Hello,

We supply storerooms and maintenance shops. Our customers lift tool boxes, motors and crates from floor trolleys to shelves by hand, and backs suffer. We want our own mobile scissor lift table: one person pushes it, raises the level deck by foot and lowers it by hand. We expect to sell 2,000 a year.

It must be rated for 350 kg, spread over about 800 x 450 mm of the deck. The deck should go down to 400 mm or lower and reach at least 1,150 mm, our usual top shelf. One and a half times the rated load must leave nothing bent. A full lift should take no more than 65 pedal strokes, at no more than 400 N on the pedal. Lowering must stay under 0.15 m/s and stop when the hand lets go. The table must refuse to lift more than 125% of its rating. It will be CE marked to EN 1570-1.

Parked, it has to fit a bay 1,350 mm long and 650 mm wide, handle and pedal included. The handle top should be 850 to 1,100 mm high. Keep the table under 140 kg, because it rides in 630 kg goods lifts with its load and the operator. Floors are dry indoor concrete with door strips up to 10 mm high. Expect about ten lifts a day, and nobody will service it more than once a month. Nothing else has to bolt to it.

It should cost no more than 650 euros to make. Our factory is a general metalworking firm with cutting, forming, welding, machining and painting. It has regular suppliers for castings, forgings, mouldings, pressings, springs, heat treatment, plating, hydraulic parts and standard components.

Regards,
Purchasing, storeroom equipment

**Design reasoning**

**What the brief comes down to**

The payload is 3,430 N. The hard moment is lift-off, when the arms lie almost flat and have little leverage. That moment sizes the ram, the pins, the frames and the pedal. The parking bay limits the length of the arms.

**Getting 750 mm of lift into a 1,350 mm bay**

1. *Two scissor stages.* A single stage that opens to 65 degrees needs arms of 750 / (sin 65 - sin 5.5) = 925 mm. Wheels, handle and pedal add about 530 mm, so it would be about 1,455 mm long. Two stacked stages fit with 700 mm arms.

2. *Arms of 700 mm, 7.3 to 50.5 degrees.* Folded, they support the 910 x 500 mm deck over a span of 694 mm. Deck height is 220 + 2 x 700 x sin(angle), so it runs from 397 to 1,300 mm. Stop pegs 34 mm tall set the low end and keep the folded stages 25 mm apart for fingers. Pegs of 13 mm would let the deck down to 355 mm, but leave only about 5 mm. The front ends turn on fixed pins and the rear ends roll in channels. Long shafts join the stages, so the deck stays level. The deck's middle rib is a 40 x 8 mm flat bar, which also leaves 25 mm over the upper inner arms; a 20 mm box section would leave 13 mm. Half the payload on it, 1,715 N over 490 mm, bends bar and sheet, 10.5 mm together, to about 143 MPa, or 214 MPa at one and a half times the load.

**Beating the flat-arm problem**

3. *The ram pushes on lugs that stand off the arm.* The ram pin sits 68 mm above the line of the lower inner arm, which gives 124 mm of leverage about the base pivot when folded. On the arm's own line the leverage would be 50 mm and the payload alone would need 95 kN. Here it needs 3,430 x 1,389 / 124 = 38.4 kN, where 1,389 mm is the deck's rise per radian. The weight of deck and arms brings this to about 43 kN. I allow 47 kN for play and give in the joints.

4. *A 50 mm bore.* 47 kN on 1,963 mm² is 239 bar, or about 255 bar with friction. A 40 mm bore would need 374 bar before friction, and 374 x 1.5 = 561 bar at one and a half times the load, above the 400 bar rating of the bought descent valve.

5. *Joints for about 14.5 kN a side.* At the upper centre pivot each arm end carries 3,430 / 4 N, multiplied by 694 / 44.25: 13.4 kN, plus dead weight. The main scissor joints get 20 or 25 mm pins in PTFE-lined bushes, which need no grease. The lower inner arms are 15 mm plate, the lower outer 12 mm and the upper ones 10 mm, all S355.

6. *A gap in the lower centre pivot.* It comes down round the tank as the table folds. I use two short pins in separate bosses, tied by a bridge plate, and leave the middle open. The upper stage has a through shaft.

7. *Base.* The ram's foot pushes back on a 60 x 60 x 8 mm tube through two lugs. With 23.5 kN at each lug, 143 mm from the beam's end, bending is about 160 MPa. The beam, its lugs and the rails are S420, because local peaks at one and a half times the load would just bend S355. The ram also presses the lower rollers up against the top flanges of the rails, with about 3 kN each.

**Pumping, holding and letting down**

8. *Pump, tank and ram in one unit.* A separate foot pump, hose and cylinder would add fittings, mountings and leak points. The cost aim decides for one drilled steel block with the cylinder screwed in and the tank round it. The pedal crank shares the unit's foot pin.

9. *A 16 mm plunger with 19 mm stroke.* The ram needs 1,963 x 109 mm³ of oil and a stroke gives 201 x 19 mm³, so about 56 strokes, or 57 with small losses. A 14 mm plunger would ease the foot but need 74 strokes. At 255 bar the 16 mm plunger takes 5.1 kN. A pedal reaching 560 mm from its pivot would need up to about 425 N, which is too much. This one reaches 610 mm: 425 x 560 / 610 = 390 N.

10. *Valves.* Inlet and outlet balls do the pumping. A relief ball on a 2.8 mm seat, held by 179 N, opens at 290 bar. That is about 115% of rated load if lift-off takes the full 47 kN, and nearly 120% if it takes 46 kN, so its screw is set at the load test. A hand lever pulls a cable, which turns a rocker and pushes a pin against the release ball. When the hand lets go, a 69 N spring shuts the ball.

11. *Descent.* A 1.2 l/min flow regulator lets the ram retract at 10.2 mm/s. Near the bottom the deck moves 11.2 times as fast: 0.11 m/s.

**Rolling and parking**

12. *Wheels of 125 mm.* They have to take the door strips at a roll, and still allow a low deck. Two are fixed at the front; two braked castors are at the handle. On an uneven floor two diagonal wheels may carry nearly everything, about 237 kg each, so I choose 250 kg wheels.

13. *Guarding.* Toe guards surround the wheels, and a panel in the handle keeps legs away from the arms. Two props hold the empty deck up for service.

**How each family is made**

- Arms, lugs and cheeks: laser-cut plate. Most pivots are reamed after welding, so their holes are cut undersize. At 2,000 a year this avoids press tools.
- Deck, rails and handle brackets: laser-cut and folded, with bends of about one thickness. The deck is 2.5 mm S235.
- Beams and cross tubes: sawn from stock sections.
- Frames: MIG welded in jigs and powder coated, with bores masked.
- Handle, crank and pedal bar: bent tube, one radius in each.
- Pins, shafts and rollers: mostly turned, with standard ring grooves. The four front pivot pins are two cold-headed base pins and two turned deck pins.
- Valve block: milled and cross-drilled with straight holes; ball seats are lapped after welding.
- Rod and plunger: ground and hard chromed.
- Pedal grip: moulded rubber.
- Bought: wheels, castors, bushes, seals, balls, descent valve, rings, cable parts and fasteners.

**Order of assembly**

1. Weld, ream and coat the frames.
2. Build the hydraulic unit with its crank, fill and bleed it, then pin it to the base.
3. Fit wheels and castors.
4. Lower the outer frame in askew and swing it square, so that its rollers enter the rails.
5. Pin the lower inner frame to the base, press in the two centre pins, then pin the rod and add the props.
6. Build the upper stage and join it with the two long shafts.
7. Set the deck on its rollers where the track flanges are cut back, draw it rearward and pin its front.
8. Add handle, pedal and cable; load test, with the relief screw set so that the table lifts its rating and refuses 125% of it from the bottom.

**Check against the brief**

- Load footprint 800 x 450 mm: met, 910 x 500 mm.
- Deck height: met, 397 to 1,300 mm against 400 and 1,150 mm; the low end is to be measured. It settles a few millimetres lower at the bottom.
- 350 kg lift: sized for it; to be load tested.
- 1.5 times load with nothing bent: not shown yet; to be tested. I estimate local peaks up to 260 MPa at the pump lugs and the rails' front ends. At 1.5 times that is 390 MPa, just past the yield of S355 and only 7% under the 420 MPa of the S420 used there. The deck's middle rib, at 214 of 235 MPa, has little more in hand. Both need a detailed stress calculation before release. If that leaves too little margin, the base needs thicker sections and the rib a stronger steel, because a thicker rib would narrow the 25 mm finger gap. Near the bottom that load also puts the trapped oil at about 360 bar, so the descent valve is rated for 400 bar.
- 65 strokes: met, 57.
- 400 N pedal force: too close to call, to be measured at full load. The first few strokes take up to 390 N, with friction and play only allowed for; it halves by the top. If it comes out higher, the pedal bar must be longer, for which the bay has 119 mm to spare.
- 0.15 m/s: met by calculation, 0.11 m/s; to be tested.
- Stop on release: provided by the sprung ball; to be tested.
- Overload limit 125%: for a load lifted from the bottom 115 to 120% by calculation, and the relief screw is set at the load test; missed higher up. Near the top the rated load needs only about 23 kN, while 290 bar gives 57 kN, so a load added to a raised deck can be pumped up at more than twice the rating. A cam on the scissors must ease the relief spring as the deck rises; its curve has to be worked out and tested.
- EN 1570-1: to be assessed. The folded stages stay 25 mm apart edge over edge, and so do the deck's middle rib and the upper inner arms; both gaps are to be measured. The stop pegs themselves still close fully, and towards their deck ends the upper arms close to about 2.5 mm under the deck sheet (24 - 2.5 - 19). Safety at both places relies on the hold-to-run lever; if the assessment doesn't accept that, they need guards.
- Parking bay, 1,350 x 650 mm: met, 1,231 mm long and about 590 mm wide with castors swung out. The pedal needs another 110 mm behind while pumping.
- Handle, 850 to 1,100 mm: met, 975 mm.
- Mass, under 140 kg: met, 125 kg. With 350 kg on it, a 630 kg lift has 155 kg left for the operator. It is heavy for its rating, because lift-off sizes the sections.
- Door strips, 10 mm: cleared, with 20 mm under the toe guards and 16 mm under the crank at full stroke. Climbing them stays open: from a standstill, a square edge under half of 475 kg takes 2,330 x 33.9 / 52.5 = 1,500 N, too much for one person. The buyer must be asked whether the strips can have ramps.
- Pushing by one person: the force on a level floor and over a strip at a roll is to be measured with a full load.
- Ten lifts a day: wear to be tested.
- Monthly service: met. The pump's foot pin and link pins need oil monthly, the tank new oil yearly.
- 650 euros: not costed; the parts list has to be priced before release. Stock sections, cut plate, the single hydraulic unit and catalogue wheels serve it.
- Other limits: the folded bridge plate clears the tank by about 12 mm under load. The props hold an empty deck only. The table is narrow when raised, so it may be pushed only when lowered. Someone will forget, so the rising scissors must brake the front wheels; linkage and sideways stability have to be worked out.

The model that follows has neither the relief cam nor the wheel brake yet. Both hold up its release.

design.py (build123d, millimetres) builds the pieces and their assembly, and ends with product, the parts list, where each made piece names the folder of its shop programs. Its other words: bodies: what moves as one, the first standing still; joins: how the copies of a body hold; joints: a tree, each at 0 in the pose drawn; stops: copies that meet at the end of a range; loops: pins that close a linkage; couples: gears, screws, belts and cables; followers: pushed along until they touch; springs: their two ends; cables: drawn only; order: each copy with the way it comes from, and how far; show: about six seconds of the product at work; along: threaded on before the wire is fixed; carries: the load of its use; yearly: how many are made in a year; spec: the ratings, loads, sizes and flows of such a product; turn: leaves its place by turning; fills: oil, gas, sand, potting or vacuum in a vessel, not drawn. Part 1 of 3:

FILE: design.py
"""Mobile double scissor lift table, 350 kg, with a foot pump. The handle end is the rear (-x)."""
from math import acos, asin, atan2, cos, degrees, hypot, radians, sin, sqrt, tan

from build123d import *


# ---- Stock and fits
SHEET, STRIP, PLATE, BAR, THICK_BAR, HEAVY_BAR = 2.5, 4, 5, 10, 12, 15
SHAFT, PIN, SMALL_PIN, ROLL_PIN, ROLL_PIN_L = 25, 20, 12, 6, 28
PLAY, END_PLAY, SLIDE_PLAY, WELD_PLAY, PRESS, PAINT = 0.1, 0.3, 0.05, 2, 0.04, 0.08
EDGE, THREAD_EDGE = 0.5, 1.5  # chamfers
MOUTH, MOUTH_L = 1.4, 2  # 20 degree lead-in for a seal: on the diameter, length
PIN_HEAD, PIN_RIM, PIN_TAIL, PIN_FLOAT = 3, 3, 5, 0.8  # a pin floats each way, for lugs that are jig-welded to +-1
PIN_SLACK = 2 * PIN_FLOAT - END_PLAY
GROOVES = {SHAFT: (23.9, 1.3), PIN: (19, 1.3), SMALL_PIN: (9, 1.2)}  # diameter and width, DIN 471 and DIN 6799
BUSH, LONG_BUSH, LARGE_BUSH, LARGE_BUSH_L = 23, 30, 28, 20  # H7 seats and lengths of ISO 3547 wrapped bushes
DRILL_POINT, JIG_DRILL_POINT = tan(radians(20)) / 2, tan(radians(31)) / 2  # lengths of 140 and 118 degree points
M8_CLEAR, M10_CLEAR, M12_CLEAR = 9, 10.5, 13.5
M8_WASHER, M10_WASHER, M12_WASHER, M16_WASHER, SPRING_WASHER = 1.6, 2, 3, 3, 2.5

# ---- Base
BASE_L, BASE_Y, BASE_Z = 895, 215, 170  # rail length, outer face, underside
RAIL_H, RAIL_W, RAIL_HOLE = 50, 38, 23  # the hole lets the reamer through to the pivot lugs
FLOOR_L, FLOOR_Y, EAR_L, EAR_Y = 170, 192, 118, 260
REAR_BAR_DROP, REAR_BAR_GAP = 15, 290
BEAM, BEAM_WALL = 60, 8  # takes 43 kN from the ram
SKIRT_Y, SKIRT_END, SKIRT_NOSE = 205, 815, 38
FRONT_BEAM_W, FRONT_BEAM_H, FRONT_BEAM_WALL = 80, 40, 6  # takes 41 kN from the pivots
ROLLER_D, ROLLER_W, ROLLER_Y, ROLLER_SHAFT_D = 38, 20, 183, 25
# The pivots are level with the lower rollers, which the ram holds up against the top flange.
PIVOT_X, PIVOT_Z = 855, BASE_Z + RAIL_H - PLATE - ROLLER_D / 2
LUG_REAR, LUG_FRONT, LUG_TOP, LUG_FOOT, LUG_YS = 27, 30, 26, 20, (119, 76)
PUMP_X, PUMP_Z, PUMP_LUG_R = 210, 80, 22
PUMP_LUG_FRONT, PUMP_LUG_TOP, PUMP_LUG_Y = 255, 152, 52

# ---- Wheels
WHEEL_D, WHEEL_W, RIM_D, WHEEL_X, WHEEL_Y = 125, 38, 103, PIVOT_X, 185
SLEEVE_D, SLEEVE_L, FORK_W, FORK_FOOT = 17, 48, 64, 35
GUARD_L, GUARD_H, GUARD_T, GUARD_R, GUARD_Z = 148, 30, 3, 6, 35
FORK_GAP = SLEEVE_L + WELD_PLAY
FORK_OUT = FORK_GAP + 2 * PLATE
CASTOR_X, CASTOR_Y, CASTOR_HOLES, TRAIL, SWIVEL = 52, 186, (75, 120), 30, 59
CASTOR_H = BASE_Z - PLATE

# ---- Scissors; places on an arm are (along, up) from its centre pivot
ARM, ANGLE, DECK_LOW = 700, 32.3, 397  # the low deck leaves 25 for fingers between the folded stages
HALF = ARM / 2
# The arms of each cross pass 25 apart. The stages fold edge over edge, under the deck, on a hold-to-run lever.
INNER_Y, INSIDE = 90, 123
LOWER_OUTSIDE, UPPER_OUTSIDE, BETWEEN = INSIDE + THICK_BAR, INSIDE + BAR, 2 * INNER_Y - HEAVY_BAR
# At lift-off with the rated load, each outer arm puts 15 kN on its joints.
TUBE_D, TUBE_BORE, TUBE_L, TUBE_EYE_R = 40, 26, 2 * INSIDE - WELD_PLAY, 27
ARM_R, NECK_R, FOOT_R, PULLED_EYE_R, PUSHED_EYE_R = 19, 15, 23, 25, 21
# Outlines, as (along, up, radius): rear end, lower corner, front end, upper corner
LOWER_INNER_EDGE = [(-HALF, 0, ARM_R), (-277, -41, 0), (HALF, 0, FOOT_R), (275, 46, 0)]
LOWER_OUTER_EDGE = [(-HALF, 0, ARM_R), (268, -42, 0), (HALF, 0, FOOT_R), (-280, 44, 0)]
UPPER_INNER_EDGE = [(-HALF, 0, ARM_R), (-315, -32, 0), (HALF, 0, NECK_R), (315, 32, 0)]
UPPER_OUTER_EDGE = [(-HALF, 0, NECK_R), (315, -32, 0), (HALF, 0, ARM_R), (-315, 32, 0)]
# The tank rises between the two lower centre bosses; a plate behind them ties them together
CENTRE_BOSS_D, CENTRE_BOSS_L, BRIDGE_END, BRIDGE_BAY, BRIDGE_BAY_R = 45, 72, 110, 48, 50
DOUBLER_L = 130
RAM_TUBE_AT, RAM_TUBE_D, RAM_TUBE_BORE, RAM_TUBE_SPIGOT = (255, 10), 54, 30, 40
RAM_PIN_AT, RAM_LUG_R, RAM_LUG_RIM, RAM_LUG_Y = (215, 68), 25, 10, 29
CROSS_PLATE_AT, CROSS_PLATE_W, CROSS_T, CROSS_LIP, CROSS_BEND = (-277, -8), 62, 8, 30, 20
PEG, PEG_AT = (16, 12), 130
SHAFT_THREAD, STUD_L = 16, 27
STRUT_AT, STRUT_REST_AT, STRUT_L, STRUT_W, STRUT_T = (-297, 22), (-102, 12), 295, 25, 8
STRUT_Y, STRUT_THREAD = LOWER_OUTSIDE + M10_WASHER + STRUT_T / 2, 10

# ---- Deck
DECK_L, DECK_W, DECK_H, CORNER_GAP = 910, 500, 53, 0.5
RIB, RIB_WALL, RIB_L, RIB_XS = (20, 40), 2.5, 490, (470, 890)
MIDDLE_RIB_T = 8  # a flat bar, which leaves 25 for fingers over the folded arms
TRACK_H, TRACK_W, TRACK_Y, TRACK_ENTRY = 45, 35, 213, 48
TRACK_L = RIB_XS[0] - RIB[1] / 2 - SHEET
DECK_LUG_R, DECK_LUG_T, DECK_LUG_TAIL, DECK_LUG_HOLE = 20, 8, 30, 20.25
DECK_LUG_YS = UPPER_OUTSIDE + (WELD_PLAY + DECK_LUG_T) / 2, INSIDE - WELD_PLAY - DECK_LUG_T / 2
DECK_PIN_DROP = 2 * SHEET + ROLLER_D / 2

# ---- Handle and release lever; places on the hoop are (across, up) from the middle of its top
HANDLE_D, HANDLE_WALL, HANDLE_R, HANDLE_Y = 32, 2, 65, 186
LEG_L, LEG_LEAN, HOOP_L, HOOP_LEAN = 575, 7, 218, 35
FOOT_X, FOOT_Z, FOOT_D, FOOT_H, FOOT_SPIGOT, FOOT_THREAD = -48, 210, 46, 12, (27.6, 12), 12
BRACKET_W, BRACKET_TAIL, BRACKET_H = 58, 32, (45, 58)
PANEL_W, PANEL_H, PANEL_T, PANEL_AT = 380, 310, 1.2, 338
GUIDE_D, GUIDE_BORE, GUIDE_L, GUIDES_AT = 12, 9, 14, (188, 527)
BASE_GUIDES_AT, BASE_GUIDE_TURN = [(22, 52), (100, 7)], -30  # hold the cable clear of the crank
LEVER_AT, LEVER_R, LEVER_L, LEVER_TIP, LEVER_ARM = (156, -55), 9, 125, 6, 20
BOSS, BOSS_L, ADJUSTER_THREAD, ADJUSTER_OUT, ADJUSTER_HEAD = (20, 12), 18, 8, 14, 14
LEVER_BOSS_W = 45
LEVER_BOSS_X = HANDLE_Y - (HANDLE_D + LEVER_BOSS_W) / 2 - LEVER_AT[0] + LEVER_ARM  # its end butts on the handle
WIRE_HOLE, PIVOT_HOLE = 2.5, 6.2
CABLE_BOSS_L, CABLE_BOSS_TAP, CABLE_BOSS_CORE = 28, 15, (6.8, 19)
POCKET_D, POCKET_L = 8, 2.5  # seats of the rocker spring

# ---- Pedal
CRANK_D, CRANK_WALL, CRANK_R, CRANK_KNEE, SOCKET_L, SOCKET_ANGLE = 30, 4, 75, (-6, 0, 143), 86, 39
THROW, THROW_ANGLE, HUB_D, HUB_BORE, HUB_L, LINK_L, LINK_W, LINK_Y = 42, 40, 28, 22, 68, 85, 24, 12.5
CHEEK_R, CHEEK_TAIL, CHEEK_Y = 23, 60, (CRANK_D + PLATE) / 2
PEDAL_D, PEDAL_WALL, PEDAL_R, PEDAL_IN, PEDAL_OUT = 21.3, 5, 40, 50, 140  # bears 750 N on the stop
PEDAL_TOP, PEDAL_SWEEP, PEDAL_BOLT_AT, PEDAL_BOLT_HOLE = (-288, 432), 125, 20, 8.5  # 610 from the pivot
GRIP_D, GRIP_BORE, GRIP_L, GRIP_Y, GRIP_END, GRIP_RIBS = 28, 20.4, 100, -45, 4, 12
CUSHION_D, CUSHION_H, CUSHION_STEM = 20, 25, 8

# ---- Hydraulic unit; x across, y up, z along the ram. Seal grooves to ISO 3601, threads to ISO 261.
BLOCK_AT, BLOCK_W, BLOCK_TOP, BLOCK_BOTTOM, BLOCK_L, SPIGOT_FACE = 181, 100, 47, -58, 66, 83
SIDE_BAR_W, SIDE_BAR_Y = 40, 40
TANK_D, TANK_BORE, TANK_L, FILL_HOLE, FILL_AT = 84, 80, 206, 10, 178
SPIGOT_L, SPIGOT_D, SPIGOT_GROOVE = 12, 79.7, (76, 4, 3.4)  # groove: diameter, start, width
BORE, CYLINDER_D, CYLINDER_NOSE, CYLINDER_L, FINE = 50, 60, 58, 221, 1.5
SOCKET_DEPTH, SOCKET_THREAD_L, NOSE_L, CYLINDER_THREAD_L, GASKET = 20, 16, 4, 18, 1.5
WELL_D, WELL_DEPTH, WELL_THREAD_L, WELL_CORE_L = 57.5, 25, 12, 14  # the cylinder's sealed seat in the block
CYLINDER_FOOT_L, CYLINDER_GROOVE, BACKUP = 14, (54.3, 2.5, 4.1), 1.4  # O-ring and back-up ring
VENT_D, VENT_AT, ENTRY_D, ENTRY_L = 3, 196, 52, 29  # the vent opens where the bore is wider than the seal
CAP_FLANGE, CAP_L, CAP_HEX, CAP_GROOVE, CAP_WIPER = 28, 46, 55, (40, 28, 4), (45, 5)
ROD_D, ROD_L, ROD_NOSE, ROD_TIP = 35, 205, 32, 23
ROD_SCREW, ROD_SCREW_L = 8, 10  # locks the ram pin to the rod, so that it turns in the bushes of the lugs
ROD_STUD, ROD_STUD_L, STUD_RELIEF, PISTON_TAP, PISTON_DRILL = 20, 24, (17.7, 4), 28, 34
PISTON_L, PISTON_LAND, PISTON_NOSE, PISTON_GROOVE = 80, 40, 42, (43.3, 8, 6.8)
PLUNGER_D, PLUNGER_L, PLUNGER_HEAD, PLUNGER_EYE, PLUNGER_DROP = 16, 116, 20, 14, 38
BARREL_D, BARREL_L, BARREL_THREAD, BARREL_END, BARREL_SOCKET = 28, 92, 24, 20, 18
BARREL_GROOVE, BARREL_WIPER, BARREL_FLATS = (20.1, 8, 4.8), (22, 4), (26, 14)
SPRING_CAP, SPRING_CAP_BOSS, SPRING_CAP_BORE = (40, 4), (29, 14.5), 16.2  # diameter, height
CHECK_Y, CHECK_Z, RELEASE_Y, RELEASE_Z, TANK_R = -14, 30, 18, 44, 34
INLET_SEAT, OUTLET_SEAT, RELEASE_SEAT, RELIEF_SEAT, OUTLET_X = 12, -8, 16, 17, -16
SEAT_D, OUTLET_D, RELIEF_D, PASSAGE_D, RISER_D, SMALL_BALL, BALL = 4, 6.5, 2.8, 4.5, 7, 5, 8
PLUG, PLUG_L, PLUG_TAP, PLUG_DRILL, RELIEF_SCREW_L = 12, 12, 13, 16, 20
STRIKE = [(2.5, 6), (5, 16), (8, 39)]  # nose, neck and body: diameter, end
STRIKE_GROOVES, STRIKE_OUT, STRIKE_MOUTH = [(5.4, 19, 2), (5.4, 25, 2)], 6, 9.5  # 13% squeeze: little drag
ROCKER_AT, ROCKER_ARM, ROCKER_W = (64, 56), 30, 12
SIDE, SOCKET_FLOOR, CHAMBER = BLOCK_W / 2, SPIGOT_FACE - WELL_DEPTH, PLUG - FINE
PLUG_TIP = SIDE + GASKET - PLUG_L

PLUG_THREAD, RELIEF_CHAMBER = (PLUG, FINE, PLUG_TAP), 10.2
SEAT_DRILLS = (BARREL_THREAD - FINE, CHAMBER, RELIEF_CHAMBER, OUTLET_D)  # flat-bottomed, to leave a sharp seat

# Drillings by the face they enter: name, mouth, steps of (diameter, depth), thread (size, pitch, depth)
DRILLINGS = {
    (0, 0, 1): [
        ("suction", (sqrt(TANK_R**2 - CHECK_Y**2), CHECK_Y, SPIGOT_FACE), [(PASSAGE_D, SPIGOT_FACE - CHECK_Z)], None),
        ("relief return", (0, TANK_R, SPIGOT_FACE), [(PASSAGE_D, SPIGOT_FACE - CHECK_Z)], None),
        ("release return", (-sqrt(TANK_R**2 - RELEASE_Y**2), RELEASE_Y, SPIGOT_FACE),
         [(PASSAGE_D, SPIGOT_FACE - RELEASE_Z)], None),
        ("delivery", (OUTLET_X, CHECK_Y, SOCKET_FLOOR), [(PASSAGE_D, SOCKET_FLOOR - CHECK_Z)], None),
        ("descent valve", (0, RELEASE_Y, SOCKET_FLOOR), [(RISER_D, SOCKET_FLOOR - RELEASE_Z)], (8, 1, 11))],
    (0, 0, -1): [
        ("pump", (0, -PLUNGER_DROP, 0), [(BARREL_THREAD - FINE, BARREL_SOCKET), (PASSAGE_D, CHECK_Z)],
         (BARREL_THREAD, FINE, 15))],
    (-1, 0, 0): [
        ("check valves", (-SIDE, CHECK_Y, CHECK_Z),
         [(CHAMBER, SIDE + OUTLET_SEAT), (OUTLET_D, SIDE + INLET_SEAT)], PLUG_THREAD),
        ("strike pin", (-SIDE, RELEASE_Y, RELEASE_Z), [(8, 22), (7.8, 31), (SEAT_D, SIDE - RELEASE_SEAT + 1)], None)],
    (1, 0, 0): [
        ("inlet", (SIDE, CHECK_Y, CHECK_Z), [(CHAMBER, PLUG_DRILL), (SEAT_D, SIDE - INLET_SEAT + 1)], PLUG_THREAD),
        ("release valve", (SIDE, RELEASE_Y, RELEASE_Z), [(CHAMBER, SIDE + RELEASE_SEAT)], PLUG_THREAD)],
    (0, -1, 0): [
        ("riser", (0, BLOCK_BOTTOM, CHECK_Z), [(CHAMBER, PLUG_DRILL), (RISER_D, 70)], PLUG_THREAD)],
    (0, 1, 0): [
        ("relief valve", (0, BLOCK_TOP, CHECK_Z), [(RELIEF_CHAMBER, BLOCK_TOP - RELIEF_SEAT), (RELIEF_D, 35)],
         (PLUG, 1.75, 13))],
}


def seated(ball, hole):
    """How far a ball's centre stands from the edge of the hole it sits on."""
    return sqrt(ball**2 - hole**2) / 2


def ramp(large, small):
    """The length of a seal's lead-in between two diameters."""
    return (large - small) * MOUTH_L / MOUTH


CORE = CYLINDER_D - FINE
WELL = [(CORE, 0), (CORE, -WELL_CORE_L), (WELL_D, -WELL_CORE_L - ramp(CORE, WELL_D)), (WELL_D, -WELL_DEPTH)]
ENTRY = [(ENTRY_D, 0), (ENTRY_D, -ENTRY_L), (BORE - 1, -ENTRY_L - ramp(ENTRY_D, BORE - 1))]
INLET_BALL = INLET_SEAT - seated(SMALL_BALL, SEAT_D)
OUTLET_BALL = OUTLET_SEAT - seated(BALL, OUTLET_D)
RELEASE_BALL = RELEASE_SEAT - seated(BALL, SEAT_D)
RELIEF_BALL = RELIEF_SEAT + seated(BALL, RELIEF_D)

# Wire, outside diameter, active coils, free length
# The inlet spring is also its ball's lift stop: it closes up before the ball reaches the riser.
# The release spring shuts its ball with 69 N, three times what the strike pin's rings drag at breakaway.
SPRINGS = {"pump": (4, 38, 11, 152), "inlet": (0.4, 5, 26, 17.5), "outlet": (0.5, 7, 10, 31),
           "release": (1.4, 9, 16, 62), "relief": (1.7, 9.5, 4, 18), "rocker": (0.9, 7.5, 11, 34)}


def on_ball(spring, ball=BALL):
    wire, outer = SPRINGS[spring][:2]
    return seated(ball, outer - 2 * wire)


# ---- Places
FLIP, STANDING = Rot(180, 0, 0), (Align.CENTER, Align.CENTER, Align.MIN)
ALONG_X, ALONG_Y = Rot(0, 90, 0), Rot(-90, 0, 0)


def upright(x, z, angle=0):
    """A frame in the middle plane: x forward, y up, z toward the near side."""
    return Pos(x, 0, z) * Rot(90, 0, 0) * Rot(0, 0, angle)


def both(place, *ys):
    """Near and far copy for each distance from the middle."""
    return [Pos(0, side * y, 0) * place for y in ys for side in (-1, 1)]


def facing(place, y):
    """Near and far copy, the far one turned end for end."""
    return [Pos(0, -y, 0) * place, Pos(0, y, 0) * place * FLIP]


def slope(start, end):
    return degrees(atan2(end.Z - start.Z, end.X - start.X))


def corner(a, b, opposite):
    """The angle between sides a and b of a triangle."""
    return degrees(acos((a * a + b * b - opposite**2) / (2 * a * b)))


def long_edge(end, point):
    """A frame at an arm's round end, with x along the edge that runs clockwise from there to a corner."""
    run = Vector(point[:2]) - Vector(end[:2])
    return Pos(end[:2]) * Rot(0, 0, degrees(atan2(run.Y, run.X) - asin(end[2] / run.length))) * Pos(0, end[2])


SPAN, RISE = ARM * cos(radians(ANGLE)), ARM * sin(radians(ANGLE))
LOWER_INNER, LOWER_OUTER = (upright(PIVOT_X - SPAN / 2, PIVOT_Z + RISE / 2, a) for a in (-ANGLE, ANGLE))
UPPER_INNER, UPPER_OUTER = Pos(0, 0, RISE) * LOWER_INNER, Pos(0, 0, RISE) * LOWER_OUTER
BASE_PIVOT, FRONT_JOINT, DECK_PIVOT = (upright(PIVOT_X, PIVOT_Z + n * RISE) for n in range(3))
LOWER_ROLLER, REAR_JOINT, UPPER_ROLLER = (upright(PIVOT_X - SPAN, PIVOT_Z + n * RISE) for n in range(3))
DECK_Z = PIVOT_Z + 2 * RISE + DECK_PIN_DROP
AXLE = upright(WHEEL_X, WHEEL_D / 2)
WHEELS = both(AXLE, WHEEL_Y)
CASTORS = both(Pos(CASTOR_X, 0, 0) * Rot(0, 0, SWIVEL), CASTOR_Y)
CASTOR_AXLES = [castor * upright(TRAIL, WHEEL_D / 2) for castor in CASTORS]
CASTOR_BOLTS = [Pos(castor.position) * hole for castor in CASTORS for hole in GridLocations(*CASTOR_HOLES, 2, 2)]

# Folded, the upper inner arms lie on the pegs of the lower ones
FOLDED_RISE = (DECK_LOW - DECK_PIN_DROP - PIVOT_Z) / 2
FOLDED = degrees(asin(FOLDED_RISE / ARM))
PEG_FOOT = long_edge(LOWER_INNER_EDGE[0], LOWER_INNER_EDGE[3]) * Pos(PEG_AT, 0)
LANDING = Pos(Vector(0, FOLDED_RISE).rotate(Axis.Z, FOLDED)) * long_edge(UPPER_INNER_EDGE[2], UPPER_INNER_EDGE[1])
PEG_H = (LANDING.inverse() * PEG_FOOT * Pos(PEG[0] / 2, 0)).position.Y

STRUT_BOLT = LOWER_OUTER * Pos(STRUT_AT)
STRUT_DROP = STRUT_BOLT.position.Z - BASE_Z - 2 * PAINT
STRUT_DIP = degrees(asin(STRUT_DROP / hypot(STRUT_L, STRUT_W / 2)) - atan2(STRUT_W / 2, STRUT_L))
STRUT = STRUT_BOLT * Rot(0, 0, 180 + STRUT_DIP - ANGLE)

FOOT = Pos(FOOT_X, 0, FOOT_Z) * Rot(0, -LEG_LEAN, 0)
KNEE = FOOT * Pos(0, 0, LEG_L)
HOOP = KNEE * Rot(0, LEG_LEAN - HOOP_LEAN, 0) * Pos(0, 0, HOOP_L) * Plane.YZ.location
LEVER = HOOP * Pos(LEVER_AT)
GUIDES = [FOOT * Pos(0, HANDLE_Y - (HANDLE_D + GUIDE_D) / 2, z) for z in GUIDES_AT]
BASE_GUIDES = [Pos(*at, CASTOR_H - GUIDE_D / 2) * Rot(0, 0, BASE_GUIDE_TURN) * ALONG_X for at in BASE_GUIDES_AT]
CLEVIS, CLEVIS_W = [Pos(0, 0, side * (BOSS[1] + STRIP) / 2) for side in (-1, 1)], BOSS[1] + 2 * STRIP

PUMP_PIVOT, RAM_PIN = upright(PUMP_X, PUMP_Z), LOWER_INNER * Pos(RAM_PIN_AT)
RAM_L, RAM_ANGLE = (RAM_PIN.position - PUMP_PIVOT.position).length, slope(PUMP_PIVOT.position, RAM_PIN.position)
RAM_SIDE = upright(PUMP_X, PUMP_Z, RAM_ANGLE)
RAM = RAM_SIDE * ALONG_X
BLOCK = RAM * Pos(0, 0, BLOCK_AT)
# Cylinder and piston are screwed home with thread lock; the cap then clamps the tank shell.
CYLINDER = BLOCK * Pos(0, 0, SOCKET_FLOOR)
CAP_AT = BLOCK_AT + BLOCK_L + TANK_L - SPIGOT_L
CAP, PISTON = RAM * Pos(0, 0, CAP_AT), RAM * Pos(0, 0, RAM_L - ROD_L - PISTON_L)
ROD = RAM * Pos(0, 0, RAM_L - ROD_L) * FLIP
THROW_AT = Vector(0, -THROW).rotate(Axis.Z, -THROW_ANGLE)
PLUNGER_AT = THROW_AT.X + sqrt(LINK_L**2 - (PLUNGER_DROP + THROW_AT.Y)**2)
DRIVE_PIN, PLUNGER_PIN = RAM_SIDE * Pos(THROW_AT), RAM_SIDE * Pos(PLUNGER_AT, -PLUNGER_DROP)
LINK = DRIVE_PIN * Rot(0, 0, slope(DRIVE_PIN.position, PLUNGER_PIN.position) - RAM_ANGLE)
BARREL_AT = BLOCK_AT + BARREL_SOCKET - GASKET - BARREL_L
PLUNGER, BARREL = RAM * Pos(0, -PLUNGER_DROP, PLUNGER_AT), RAM * Pos(0, -PLUNGER_DROP, BARREL_AT)
CHECK = BLOCK * Pos(0, CHECK_Y, CHECK_Z) * ALONG_X
RELEASE = BLOCK * Pos(0, RELEASE_Y, RELEASE_Z) * ALONG_X * FLIP
RELIEF = BLOCK * Pos(0, 0, CHECK_Z) * ALONG_Y
PORTS = [CHECK * Pos(0, 0, -SIDE) * FLIP, RELEASE * Pos(0, 0, -SIDE) * FLIP, CHECK * Pos(0, 0, SIDE),
         RELIEF * Pos(0, 0, BLOCK_BOTTOM) * FLIP, RELIEF * Pos(0, 0, BLOCK_TOP)]
PUMP_SPRING = PLUNGER * Pos(0, 0, PLUNGER_EYE + SPRING_CAP[1])
RELEASE_SPRING, RELIEF_SPRING = RELEASE * Pos(0, 0, -PLUG_TIP), RELIEF * Pos(0, 0, RELIEF_BALL + on_ball("relief"))
STRIKE_PIN = RELEASE * Pos(0, 0, SIDE + STRIKE_OUT - STRIKE[-1][1])
ROCKER = BLOCK * Pos(0, RELEASE_Y, 0) * Rot(90, 180, 0) * Pos(ROCKER_AT)
BOSSES = [LEVER * Pos(-LEVER_ARM, -LEVER_R - BOSS_L) * ALONG_Y, ROCKER * Pos(ROCKER_ARM, -ROCKER_AT[1]) * ALONG_Y]
ROCKER_SPRING = BOSSES[1] * Pos(0, 0, CABLE_BOSS_L - POCKET_L)
NIPPLES = [LEVER * Pos(-LEVER_ARM, LEVER_R) * ALONG_Y, ROCKER * Pos(ROCKER_ARM, ROCKER_W / 2) * ALONG_Y]

CRANK_ANGLE = slope(Vector(CRANK_KNEE), PUMP_PIVOT.position)
CRANK = upright(PUMP_X, PUMP_Z, CRANK_ANGLE)
SOCKET = upright(CRANK_KNEE[0], CRANK_KNEE[2], -SOCKET_ANGLE) * Pos(-SOCKET_L, 0)
PEDAL_BOLT = SOCKET * Pos(PEDAL_BOLT_AT, 0)
CUSHION_RISE = (CRANK_D / 2 + CUSHION_H - CUSHION_D / 2) * cos(radians(CRANK_ANGLE)) + CUSHION_D / 2
CUSHION = CRANK * Pos((CASTOR_H - PUMP_Z - CUSHION_RISE) / sin(radians(CRANK_ANGLE)), CRANK_D / 2) * ALONG_Y
GRIP = Pos(PEDAL_TOP[0], GRIP_Y, PEDAL_TOP[1]) * ALONG_Y

FITTED = {"pump": BLOCK_AT - PLUNGER_AT - PLUNGER_EYE - SPRING_CAP[1],
          "inlet": INLET_BALL - OUTLET_BALL - on_ball("inlet") - on_ball("inlet", SMALL_BALL),
          "outlet": PLUG_TIP + OUTLET_BALL - on_ball("outlet"),
          "release": PLUG_TIP + RELEASE_BALL - on_ball("release"),
          "relief": 14,  # 179 N on the 2.8 seat: it opens at 290 bar, 115 to 120% of the rated load at lift-off
          "rocker": ROCKER_AT[1] - ROCKER_W / 2 - CABLE_BOSS_L + 2 * POCKET_L}

# Headed pins: diameter, grip, and the length under the head that is a press fit
PINS = {"pivot": (PIN, LUG_YS[0] - LUG_YS[1] + BAR + PIN_SLACK),
        "deck": (PIN, DECK_LUG_YS[0] - DECK_LUG_YS[1] + DECK_LUG_T + PIN_SLACK),
        "centre": (SHAFT, LOWER_OUTSIDE - TUBE_L / 2 + CENTRE_BOSS_L + WELD_PLAY, THICK_BAR),
        "ram": (SHAFT, 2 * RAM_LUG_Y + LARGE_BUSH_L + PIN_SLACK),
        "pump": (PIN, 2 * PUMP_LUG_Y + BAR + PIN_SLACK), "axle": (SMALL_PIN, FORK_OUT + PIN_SLACK),
        "drive": (SMALL_PIN, 2 * CHEEK_Y + PLATE + PIN_SLACK), "plunger": (SMALL_PIN, 2 * LINK_Y + STRIP)}


def within(frame, *places):
    """The origins of places, seen from a frame."""
    return [(frame.inverse() * place).position for place in places]


# Centre lines of bent stock, corner to corner
LEGS = [both(place, HANDLE_Y) for place in (FOOT * Pos(0, 0, FOOT_H), KNEE, HOOP)]
HANDLE_PATH = within(FOOT, *[near for near, _ in LEGS], *[far for _, far in reversed(LEGS)])
CRANK_PATH = within(CRANK, CRANK * Pos(-HUB_D / 2, 0), Pos(CRANK_KNEE), SOCKET)
PEDAL_PATH = within(SOCKET, SOCKET * Pos(PEDAL_IN, 0), SOCKET * Pos(-PEDAL_OUT, 0),
                    Pos(PEDAL_TOP[0], -PEDAL_SWEEP, PEDAL_TOP[1]), GRIP * Pos(0, 0, GRIP_L - GRIP_END))
GUARD_X, GUARD_Y = (GUARD_L - GUARD_T) / 2, (FORK_OUT + GUARD_T) / 2
GUARD_PATH = [Vector(p) for p in [(0.5, GUARD_Y), (GUARD_X, GUARD_Y), (GUARD_X, -GUARD_Y),
                                  (-GUARD_X, -GUARD_Y), (-GUARD_X, GUARD_Y), (-0.5, GUARD_Y)]]


# ---- Shapes that several pieces share
def belt(*discs):
    """The outline stretched round discs (x, y, radius), taken anticlockwise; radius 0 is a corner."""
    spans = []
    for (x, y, r), (u, v, s) in zip(discs, discs[1:] + discs[:1]):
        run = Vector(u - x, v - y)
        out = run.normalized().rotate(Axis.Z, -degrees(acos((r - s) / run.length)))
        spans.append((Vector(x, y) + out * r, Vector(u, v) + out * s, s))
    with BuildSketch() as sketch:
        with BuildLine():
            for (start, end, radius), (onward, _, _) in zip(spans, spans[1:] + spans[:1]):
                Line(start, end)
                if radius:
                    TangentArc(end, onward, tangent=end - start)
        make_face()
    return sketch.sketch


def outline(*points, radius=0):
    with BuildSketch() as sketch:
        Polygon(*points, align=None)
        if radius:
            fillet(sketch.vertices(), radius)
    return sketch.sketch


def plate(shape, thickness, holes=()):
    """A flat piece about its middle plane; holes are (x, y, diameter)."""
    with BuildPart() as piece:
        with BuildSketch():
            add(shape)
            for x, y, d in holes:
                with Locations((x, y)):
                    Circle(d / 2, mode=Mode.SUBTRACT)
        extrude(amount=thickness / 2, both=True)
    return piece.part


def tube(d, bore, length):
    with BuildPart() as piece:
        with BuildSketch():
            Circle(d / 2)
            Circle(bore / 2, mode=Mode.SUBTRACT)
        extrude(amount=length)
    return piece.part


def bushed_tube(d, bore, length, seat, seat_l):
    with BuildPart() as piece:
        add(tube(d, bore, length))
        with Locations(FLIP, Pos(0, 0, length)):
            Hole(seat / 2, seat_l)
            with Locations(FLIP * Pos(0, 0, seat_l)):
                Cone(seat / 2, 0, seat * JIG_DRILL_POINT, align=STANDING, mode=Mode.SUBTRACT)
    return piece.part


def box_tube(width, height, wall, length):
    with BuildPart() as piece:
        with BuildSketch():
            RectangleRounded(width, height, 2 * wall)
            RectangleRounded(width - 2 * wall, height - 2 * wall, wall, mode=Mode.SUBTRACT)
        extrude(amount=length / 2, both=True)
    return piece.part


def channel(web, flange, t, length):
    """Folded channel along x, with its back on z = 0 and its flanges up."""
    with BuildPart() as piece:
        with BuildSketch(Plane.YZ):
            with Locations((0, flange)):
                RectangleRounded(web, 2 * flange, 2 * t)
                RectangleRounded(web - 2 * t, 2 * (flange - t), t, mode=Mode.SUBTRACT)
        extrude(amount=length)
        split(bisect_by=Plane.XY.offset(flange), keep=Keep.BOTTOM)
    return piece.part


def turned(steps, bores=(), grooves=(), start=0, edge=EDGE, mouths=False):
    """Steps and bores are (diameter, end) along z; grooves are (diameter, start, width) on the outside."""
    def stairs(rows):
        starts = [start] + [end for _, end in rows]
        return [(d / 2, z) for (d, end), begin in zip(rows, starts) for z in (begin, end)]
    with BuildPart() as piece:
        with BuildSketch(Plane.XZ) as section:
            outer = stairs(steps)
            Polygon(*outer, *reversed(stairs(bores or [(0, steps[-1][1])])), align=None)
            chamfer([section.vertices().sort_by_distance(end)[0] for end in (outer[0], outer[-1])], edge)
            for d, z, width in grooves:
                with Locations((d / 2, z)):
                    Rectangle(d, width, align=Align.MIN, mode=Mode.SUBTRACT)
        revolve(axis=Axis.Z)
        if mouths:
            bore, length = bores[-1]
            with Locations(Pos(), Pos(0, 0, length) * FLIP):
                Cone((bore + MOUTH) / 2, bore / 2, MOUTH_L, align=STANDING, mode=Mode.SUBTRACT)
    return piece.part


def revolved(*profile):
    """A solid of revolution; the profile is (diameter, z) from one end to the other."""
    with BuildPart() as piece:
        with BuildSketch(Plane.XZ):
            Polygon((0, profile[0][1]), *[(d / 2, z) for d, z in profile], (0, profile[-1][1]), align=None)
        revolve(axis=Axis.Z)
    return piece.part


def ring_groove(d, grip):
    return GROOVES[d][0], grip + END_PLAY, GROOVES[d][1]


def headed_pin(d, grip, neck=0):
    return turned([(d + 2 * PIN_RIM, 0), *([(d + PRESS, neck)] if neck else []), (d - PLAY, grip + PIN_TAIL)],
                  grooves=[ring_groove(d, grip)], start=-PIN_HEAD)


def bent_tube(points, d, wall, radius):
    with BuildPart() as piece:
        with BuildLine() as path:
            FilletPolyline(*points, radius=radius)
        with BuildSketch(Plane(points[0], z_dir=points[1] - points[0])):
            Circle(d / 2)
            Circle(d / 2 - wall, mode=Mode.SUBTRACT)
        sweep(path=path.wire())
    return piece.part


def arm(edge, thickness, holes, *eyes):
    """Eyes are (along, radius)."""
    with BuildSketch() as shape:
        add(belt(*edge))
        for along, radius in eyes:
            with Locations((along, 0)):
                Circle(radius)
    return plate(shape.sketch, thickness, holes)


# ---- Base
def make_rail():
    with BuildPart() as piece:
        add(channel(RAIL_H, RAIL_W, PLATE, BASE_L))
        with Locations((PIVOT_X, 0)):
            Hole(RAIL_HOLE / 2)
    return piece.part


def make_skirt():
    return plate(outline((FLOOR_L, 0), (FLOOR_L, -BEAM), (FLOOR_L + BEAM, -BEAM),
                         (SKIRT_END - SKIRT_NOSE, -SKIRT_NOSE), (SKIRT_END, 0)), BAR)


def make_floor_plate():
    front = FLOOR_L + 2 * BEAM_WALL - sqrt(PLATE * (4 * BEAM_WALL - PLATE))  # meets the rounded corner of the pump beam
    near = [(0, -EAR_Y), (EAR_L, -EAR_Y), (EAR_L, -FLOOR_Y), (front, -FLOOR_Y)]
    holes = [(bolt.position.X, bolt.position.Y, M8_CLEAR) for bolt in CASTOR_BOLTS]
    return plate(outline(*near, *[(x, -y) for x, y in reversed(near)], radius=5), PLATE, holes)


def make_rear_bar():
    far = [(REAR_BAR_GAP / 2, -PLATE / 2), (REAR_BAR_GAP / 2, -REAR_BAR_DROP), (BASE_Y, -REAR_BAR_DROP),
           (BASE_Y, RAIL_H)]
    return plate(outline(*far, *[(-x, y) for x, y in reversed(far)], radius=STRIP), PLATE)


def make_front_bar():
    return plate(RectangleRounded(2 * BASE_Y, RAIL_H, STRIP), PLATE)


def make_pump_beam():
    return box_tube(BEAM, BEAM, BEAM_WALL, 2 * (SKIRT_Y - BAR))


def make_front_beam():
    return box_tube(FRONT_BEAM_W, FRONT_BEAM_H, FRONT_BEAM_WALL, 2 * (BASE_Y - PLATE))


def make_pump_lug():
    under, top, front = BASE_Z - BEAM - PUMP_Z, PUMP_LUG_TOP - PUMP_Z, FLOOR_L + BEAM - PUMP_X
    tail, ear = front - BEAM + 2 * BEAM_WALL, PUMP_LUG_FRONT - PUMP_X
    with BuildSketch() as shape:
        add(belt((0, 0, PUMP_LUG_R), (ear, under, 0), (ear, top, 0), (front, top, 0), (tail, under, 0)))
        with Locations((front - BEAM / 2, under + BEAM / 2)):
            RectangleRounded(BEAM, BEAM, 2 * BEAM_WALL, mode=Mode.SUBTRACT)
    return plate(shape.sketch, BAR, [(0, 0, PIN)])


def make_pivot_lug():
    sole, toe = BASE_Z - PIVOT_Z, BASE_L - PIVOT_X  # the toe butts on the front bar
    return plate(outline((-LUG_REAR, LUG_TOP), (-LUG_REAR, sole), (toe, sole), (toe, sole + LUG_FOOT),
                         (LUG_FRONT, sole + LUG_FOOT), (LUG_FRONT, LUG_TOP), radius=4), BAR, [(0, 0, PIN)])


def fork_plate(top):
    low, high, x = FORK_FOOT - WHEEL_D / 2, top - WHEEL_D / 2, FORK_W / 2
    return plate(outline((-x, low), (x, low), (x, high), (-x, high), radius=2), PLATE, [(0, 0, SMALL_PIN)])


def make_outer_fork_plate():
    return fork_plate(BASE_Z)


def make_inner_fork_plate():
    return fork_plate(BASE_Z - FRONT_BEAM_H)


def make_toe_guard():
    with BuildPart() as piece:
        with BuildLine() as path:
            FilletPolyline(*GUARD_PATH, radius=GUARD_R)
        with BuildSketch(Plane(GUARD_PATH[0], x_dir=(0, 1, 0), z_dir=(1, 0, 0))):
            Rectangle(GUARD_T, GUARD_H)
        sweep(path=path.wire())
    return piece.part


def bracket_front(depth):
    """The bracket leans with the handle, so its flanges are cut aslant to meet the rear bar."""
    lean = radians(LEG_LEAN)
    return BRACKET_TAIL + (-PLATE - FOOT_X) / cos(lean) - max(depth, 2 * STRIP) * tan(lean)


def make_handle_bracket():
    rear, front = BRACKET_H
    with BuildPart() as piece:
        add(channel(BRACKET_W, front, STRIP, bracket_front(0)))
        with BuildSketch(Plane.XZ):
            Polygon((0, 0), *[(bracket_front(z), z) for z in (0, 2 * STRIP, front)], (0, rear), align=None)
        extrude(amount=BRACKET_W, both=True, mode=Mode.INTERSECT)
        with Locations((BRACKET_TAIL, 0)):
            Hole(M12_CLEAR / 2)
    return piece.part


# ---- Scissors
def make_lower_inner_arm():
    holes = [(-HALF, 0, TUBE_D), (0, 0, CENTRE_BOSS_D), (*RAM_TUBE_AT, RAM_TUBE_SPIGOT), (HALF, 0, BUSH)]
    return arm(LOWER_INNER_EDGE, HEAVY_BAR, holes, (-HALF, TUBE_EYE_R))


def make_lower_outer_arm():
    holes = [(-HALF, 0, ROLLER_SHAFT_D), (0, 0, SHAFT), (HALF, 0, SHAFT), (*STRUT_AT, STRUT_THREAD),
             (*STRUT_REST_AT, ROLL_PIN)]
    return arm(LOWER_OUTER_EDGE, THICK_BAR, holes, (HALF, PULLED_EYE_R))


def make_upper_inner_arm():
    holes = [(-HALF, 0, ROLLER_SHAFT_D), (0, 0, TUBE_D), (HALF, 0, TUBE_D)]
    return arm(UPPER_INNER_EDGE, BAR, holes, (0, TUBE_EYE_R), (HALF, TUBE_EYE_R))


def make_upper_outer_arm():
    return arm(UPPER_OUTER_EDGE, BAR, [(-HALF, 0, SHAFT), (0, 0, PIN), (HALF, 0, BUSH)], (-HALF, PUSHED_EYE_R))


def make_doubler():
    return plate(belt((0, 0, FOOT_R), (-DOUBLER_L, 0, 12)), HEAVY_BAR, [(0, 0, BUSH)])


def make_stub_brace():
    """Leads the twist of the overhung roller into the cross plate."""
    end, middle = HALF + CROSS_PLATE_AT[0], CROSS_PLATE_AT[1]
    return plate(belt((0, 0, ARM_R), (end, middle - CROSS_T, 0), (end, middle + 2 * CROSS_T, 0)), THICK_BAR,
                 [(0, 0, ROLLER_SHAFT_D)])


def make_ram_lug():
    return plate(belt((*RAM_TUBE_AT, RAM_TUBE_D / 2 + RAM_LUG_RIM), (*RAM_PIN_AT, RAM_LUG_R)), LARGE_BUSH_L,
                 [(*RAM_TUBE_AT, RAM_TUBE_D), (*RAM_PIN_AT, LARGE_BUSH)])


def make_ram_tube():
    end = BETWEEN / 2 + HEAVY_BAR
    return turned([(RAM_TUBE_SPIGOT, -BETWEEN / 2), (RAM_TUBE_D, BETWEEN / 2), (RAM_TUBE_SPIGOT, end)],
                  [(RAM_TUBE_BORE, end)], start=-end)


def make_cross_tube():
    return bushed_tube(TUBE_D, TUBE_BORE, TUBE_L, LARGE_BUSH, LARGE_BUSH_L)


def make_centre_boss():
    return tube(CENTRE_BOSS_D, LARGE_BUSH, CENTRE_BOSS_L)


def make_bridge_plate():
    with BuildSketch() as shape:
        with Locations((-BRIDGE_END, 0)):
            Rectangle(BRIDGE_END - CENTRE_BOSS_D / 2, BETWEEN, align=(Align.MIN, Align.CENTER))
        with Locations((BRIDGE_BAY_R - BRIDGE_BAY, 0)):
            Circle(BRIDGE_BAY_R, mode=Mode.SUBTRACT)
    return plate(shape.sketch, HEAVY_BAR)


def make_cross_plate():
    with BuildPart() as piece:
        with BuildLine() as path:
            flat = Line((0, 0), (CROSS_PLATE_W, 0))
            bend = JernArc(flat @ 1, flat % 1, 2.5 * CROSS_T, -CROSS_BEND)
            PolarLine(bend @ 1, CROSS_LIP, -CROSS_BEND)
        with BuildSketch(Plane.YZ):
            Rectangle(CROSS_T, 2 * INSIDE)
        sweep(path=path.wire())
    return piece.part


def make_stop_peg():
    with BuildPart() as piece:
        with BuildSketch():
            Rectangle(*PEG)
        extrude(amount=PEG_H)
    return piece.part


def roller_journal(shoulder):
    return turned([(ROLLER_SHAFT_D, shoulder), (PIN - PLAY, shoulder + ROLLER_W + PIN_TAIL)],
                  grooves=[ring_groove(PIN, shoulder + ROLLER_W)])


def make_roller_stub():
    return roller_journal(ROLLER_Y - INSIDE + THICK_BAR)


def make_roller_shaft():
    with BuildPart() as piece:
        with Locations(Pos(), FLIP):
            add(roller_journal(ROLLER_Y))
        Cylinder(ROLLER_SHAFT_D / 2, ROLLER_Y)
    return piece.part


def make_roller():
    return turned([(ROLLER_D, ROLLER_W)], [(BUSH, ROLLER_W)])


def make_centre_shaft():
    """The upper outer arms are pressed onto its ends, and it turns with them in the bushes of the cross tube."""
    root, at, width = ring_groove(PIN, UPPER_OUTSIDE)
    end = UPPER_OUTSIDE + PIN_TAIL
    return turned([(PIN + PRESS, -INSIDE), (SHAFT - PLAY, INSIDE), (PIN + PRESS, end)],
                  grooves=[(root, at, width), (root, -at - width, width)], start=-end)


def long_shaft(shoulder):
    """The arms sit on its body; the nuts only retain them, and tighten on its shoulders with 100 Nm."""
    return turned([(SHAFT_THREAD, -shoulder), (SHAFT - PLAY, shoulder), (SHAFT_THREAD, shoulder + STUD_L)],
                  start=-shoulder - STUD_L, edge=THREAD_EDGE)


def make_front_shaft():
    return long_shaft(LOWER_OUTSIDE)


def make_rear_shaft():
    return long_shaft(UPPER_OUTSIDE)


def make_safety_strut():
    with BuildSketch() as shape:
        Circle(STRUT_W / 2)
        Rectangle(STRUT_L, STRUT_W, align=(Align.MIN, Align.CENTER))
    return plate(shape.sketch, STRUT_T, [(0, 0, M10_CLEAR)])


def make_pin(name):
    return headed_pin(*PINS[name])


# ---- Deck
def make_deck():
    """A tray lying on its top face; the long sides lap the ends."""
    bend = 2 * SHEET
    with BuildPart() as piece:
        with Locations((-DECK_L / 2, 0)):
            add(channel(DECK_W, DECK_H, SHEET, DECK_L))
        with GridLocations(DECK_L, 0, 2, 1):
            Box(2 * bend, DECK_W, 2 * bend, mode=Mode.SUBTRACT)
        with Locations(Rot(0, 0, 90) * Pos(bend - DECK_W / 2, 0)):
            add(channel(DECK_L, DECK_H, SHEET, DECK_W - 2 * bend))
        with BuildSketch(Plane.XY.offset(bend)):
            with GridLocations(DECK_L - SHEET, 0, 2, 1):
                Rectangle(SHEET, DECK_W - 2 * (SHEET + CORNER_GAP))
        extrude(amount=DECK_H - bend)
    return piece.part


def make_deck_track():
    """Spans from the deck's rear flange to the middle rib. The rollers enter where its flanges are cut back."""
    with BuildPart() as piece:
        with Locations((TRACK_ENTRY, 0)):
            add(channel(TRACK_H, TRACK_W, SHEET, TRACK_L - TRACK_ENTRY))
        Box(TRACK_ENTRY, TRACK_H - 4 * SHEET, SHEET, align=(Align.MIN, Align.CENTER, Align.MIN))
    return piece.part


def make_deck_rib():
    return box_tube(*RIB, RIB_WALL, RIB_L)


def make_middle_rib():
    return plate(Rectangle(RIB[1], RIB_L), MIDDLE_RIB_T)


def make_deck_lug():
    top, front = DECK_PIN_DROP - SHEET, RIB_XS[1] - RIB[0] / 2 - PIVOT_X
    return plate(belt((0, 0, DECK_LUG_R), (front, 0, 0), (front, top, 0), (-DECK_LUG_TAIL, top, 0)), DECK_LUG_T,
                 [(0, 0, DECK_LUG_HOLE)])


# ---- Handle and release
def make_handle():
    return bent_tube(HANDLE_PATH, HANDLE_D, HANDLE_WALL, HANDLE_R)


def make_handle_foot():
    top = FOOT_H + FOOT_SPIGOT[1]
    return turned([(FOOT_D, FOOT_H), (FOOT_SPIGOT[0], top)], [(FOOT_THREAD, top)])


def make_panel():
    return plate(RectangleRounded(PANEL_W, PANEL_H, 3), PANEL_T)


def make_cable_guide():
    return tube(GUIDE_D, GUIDE_BORE, GUIDE_L)


def make_lever_cheek():
    leg = HANDLE_Y - HANDLE_D / 2 - LEVER_AT[0]
    left, low = -LEVER_ARM - BOSS[0] / 2 - STRIP, -LEVER_R - BOSS_L
    return plate(outline((left, low), (leg, low), (leg, -HANDLE_R - LEVER_AT[1]), (7, 11), (-8, 11), (left, -LEVER_R),
                         radius=2), STRIP, [(0, 0, ROLL_PIN)])


def make_lever_boss():
    with BuildPart() as piece:
        with BuildSketch():
            with Locations((LEVER_BOSS_X, 0)):
                Rectangle(LEVER_BOSS_W, BOSS[1])
        extrude(amount=BOSS_L)
        Hole(ADJUSTER_THREAD / 2)
    return piece.part


def make_cable_boss():
    core, depth = CABLE_BOSS_CORE
    with BuildPart() as piece:
        Box(*BOSS, CABLE_BOSS_L, align=STANDING)
        with Locations(FLIP):
            CounterBoreHole(core / 2, ADJUSTER_THREAD / 2, CABLE_BOSS_TAP, depth)
        with Locations((0, 0, CABLE_BOSS_L)):
            CounterBoreHole(WIRE_HOLE / 2, POCKET_D / 2, POCKET_L)
    return piece.part


def make_release_lever():
    shape = belt((0, 0, LEVER_R), (-2 * LEVER_ARM, LEVER_R, 0), (-LEVER_L, LEVER_TIP - LEVER_R, LEVER_TIP))
    with BuildPart() as piece:
        add(plate(shape, BAR, [(0, 0, PIVOT_HOLE)]))
        with Locations(Pos(-LEVER_ARM, 0) * ALONG_Y):
            Hole(WIRE_HOLE / 2)
    return piece.part


def make_rocker_cheek():
    root, rear, out = SIDE - ROCKER_AT[0], -ROCKER_AT[1], ROCKER_ARM + BOSS[0] / 2 + STRIP
    front = BLOCK_L + rear
    return plate(outline((root, rear), (out, rear), (out, rear + CABLE_BOSS_L), (8, front), (root, front), radius=2),
                 STRIP, [(0, 0, ROLL_PIN)])


def make_rocker():
    """A bell crank: the wire pulls its long arm, its toe pushes the strike pin, its heel rests on the block."""
    heel, toe, tip, y = SIDE - ROCKER_AT[0], SIDE + STRIKE_OUT - ROCKER_AT[0], ROCKER_ARM + 7, ROCKER_W / 2
    shape = outline((toe, -18), (2, -18), (9, -y), (tip, -y), (tip, y), (9, y), (2, 11), (heel, 11), (heel, 4),
                    (toe, 4),
                    radius=1.5)
    with BuildPart() as piece:
        add(plate(shape, BAR, [(0, 0, PIVOT_HOLE)]))
        with Locations(Pos(ROCKER_ARM, -y) * ALONG_Y * FLIP):
            CounterBoreHole(WIRE_HOLE / 2, POCKET_D / 2, POCKET_L)
    return piece.part


# ---- Pedal
def make_crank_tube():
    with BuildPart() as piece:
        add(bent_tube(CRANK_PATH, CRANK_D, CRANK_WALL, CRANK_R))
        with Locations(CRANK.inverse() * PEDAL_BOLT):
            Hole(PEDAL_BOLT_HOLE / 2)
        with Locations(CRANK.inverse() * CUSHION):
            Hole(CUSHION_STEM / 2, CRANK_D / 2)
    return piece.part


def make_crank_cheek():
    eye, = within(CRANK, DRIVE_PIN)
    return plate(belt((0, 0, CHEEK_R), (-CHEEK_TAIL, 0, 8), (eye.X, eye.Y, LINK_W / 2)), PLATE,
                 [(0, 0, HUB_D), (eye.X, eye.Y, SMALL_PIN)])


def make_crank_hub():
    return bushed_tube(HUB_D, HUB_BORE, HUB_L, BUSH, LONG_BUSH)


def make_pedal_bar():
    with BuildPart() as piece:
        add(bent_tube(PEDAL_PATH, PEDAL_D, PEDAL_WALL, PEDAL_R))
        with Locations((PEDAL_BOLT_AT, 0)):
            Hole(PEDAL_BOLT_HOLE / 2, PEDAL_D)
    return piece.part


def make_pedal_grip():
    with BuildPart() as piece:
        with BuildSketch():
            Circle(GRIP_D / 2)
        extrude(amount=GRIP_L)
        fillet(piece.edges().sort_by(Axis.Z)[-1], GRIP_END)
        with BuildSketch():
            with PolarLocations(GRIP_D / 2, GRIP_RIBS, start_angle=180 / GRIP_RIBS):
                Circle(1)
        extrude(amount=GRIP_L, mode=Mode.SUBTRACT)
        Hole(GRIP_BORE / 2, GRIP_L - GRIP_END)
    return piece.part


def make_link():
    return plate(belt((0, 0, LINK_W / 2), (LINK_L, 0, LINK_W / 2)), STRIP, [(0, 0, SMALL_PIN), (LINK_L, 0, SMALL_PIN)])


# ---- Hydraulic unit
def make_valve_block():
    groove_d, groove_at, groove_w = SPIGOT_GROOVE
    with BuildPart() as piece:
        with Locations((0, BLOCK_BOTTOM)):
            Box(BLOCK_W, BLOCK_TOP - BLOCK_BOTTOM, BLOCK_L, align=(Align.CENTER, Align.MIN, Align.MIN))
        add(turned([(SPIGOT_D, SPIGOT_FACE)], grooves=[(groove_d, SPIGOT_FACE - groove_at - groove_w, groove_w)]))
        with Locations((0, 0, SPIGOT_FACE)):
            add(revolved(*reversed(WELL)), mode=Mode.SUBTRACT)
            Hole(CYLINDER_D / 2, WELL_THREAD_L)
        with Locations(Pos(-SIDE, RELEASE_Y, RELEASE_Z) * ALONG_X * FLIP):
            CounterSinkHole(STRIKE[-1][0] / 2, STRIKE_MOUTH / 2, MOUTH_L, counter_sink_angle=60)
        for face, drillings in DRILLINGS.items():
            for _, mouth, steps, thread in drillings:
                with Locations(Plane(mouth, z_dir=face)):
                    for d, depth in steps + ([thread[::2]] if thread else []):
                        Hole(d / 2, depth)
                    for d, depth in steps:
                        if d not in SEAT_DRILLS:
                            with Locations(FLIP * Pos(0, 0, depth)):
                                Cone(d / 2, 0, d * DRILL_POINT, align=STANDING, mode=Mode.SUBTRACT)
    return piece.part


def make_side_bar():
    with BuildSketch() as shape:
        Circle(SIDE_BAR_W / 2)
        Rectangle(BLOCK_AT, SIDE_BAR_W, align=(Align.MIN, Align.CENTER))
    return plate(shape.sketch, BAR, [(0, 0, PIN)])


def make_cylinder():
    with BuildPart() as piece:
        add(turned([(WELL_D - PLAY, CYLINDER_FOOT_L), (CYLINDER_D, CYLINDER_L - NOSE_L), (CYLINDER_NOSE, CYLINDER_L)],
                   [(BORE, CYLINDER_L)], [CYLINDER_GROOVE]))
        with Locations((0, 0, CYLINDER_L)):
            add(revolved(*reversed(ENTRY)), mode=Mode.SUBTRACT)
        with Locations(Pos(0, CYLINDER_D / 2, VENT_AT) * ALONG_Y):
            Hole(VENT_D / 2, CYLINDER_D - BORE)
    return piece.part


def make_tank_shell():
    with BuildPart() as piece:
        add(turned([(TANK_D, TANK_L)], [(TANK_BORE, TANK_L)], mouths=True))
        with Locations(Pos(0, TANK_D / 2, FILL_AT) * ALONG_Y):
            Hole(FILL_HOLE / 2, TANK_D - TANK_BORE)
    return piece.part

def make_cylinder_cap():
    bores = [(CYLINDER_D, SOCKET_THREAD_L), (CYLINDER_D - FINE, SOCKET_DEPTH), (ROD_D, CAP_GROOVE[1]),
             (CAP_GROOVE[0], sum(CAP_GROOVE[1:])), (ROD_D, CAP_L - CAP_WIPER[1]), (CAP_WIPER[0], CAP_L)]
    with BuildPart() as piece:
        add(turned([(SPIGOT_D, SPIGOT_L), (TANK_D, CAP_L)], bores, [SPIGOT_GROOVE]))
        with BuildSketch(Plane.XY.offset(CAP_FLANGE)):
            Circle(TANK_D)
            RegularPolygon(CAP_HEX / 2, 6, major_radius=False, mode=Mode.SUBTRACT)
        extrude(amount=CAP_L, mode=Mode.SUBTRACT)
    return piece.part


def make_piston():
    """Its socket is blind, so that no oil pushes on the rod when the nose stops on the cap."""
    with BuildPart() as piece:
        add(turned([(BORE - PLAY, PISTON_LAND), (PISTON_NOSE, PISTON_L)], grooves=[PISTON_GROOVE]))
        with Locations((0, 0, PISTON_L)):
            CounterBoreHole((ROD_STUD - FINE) / 2, ROD_STUD / 2, PISTON_TAP, PISTON_DRILL)
    return piece.part
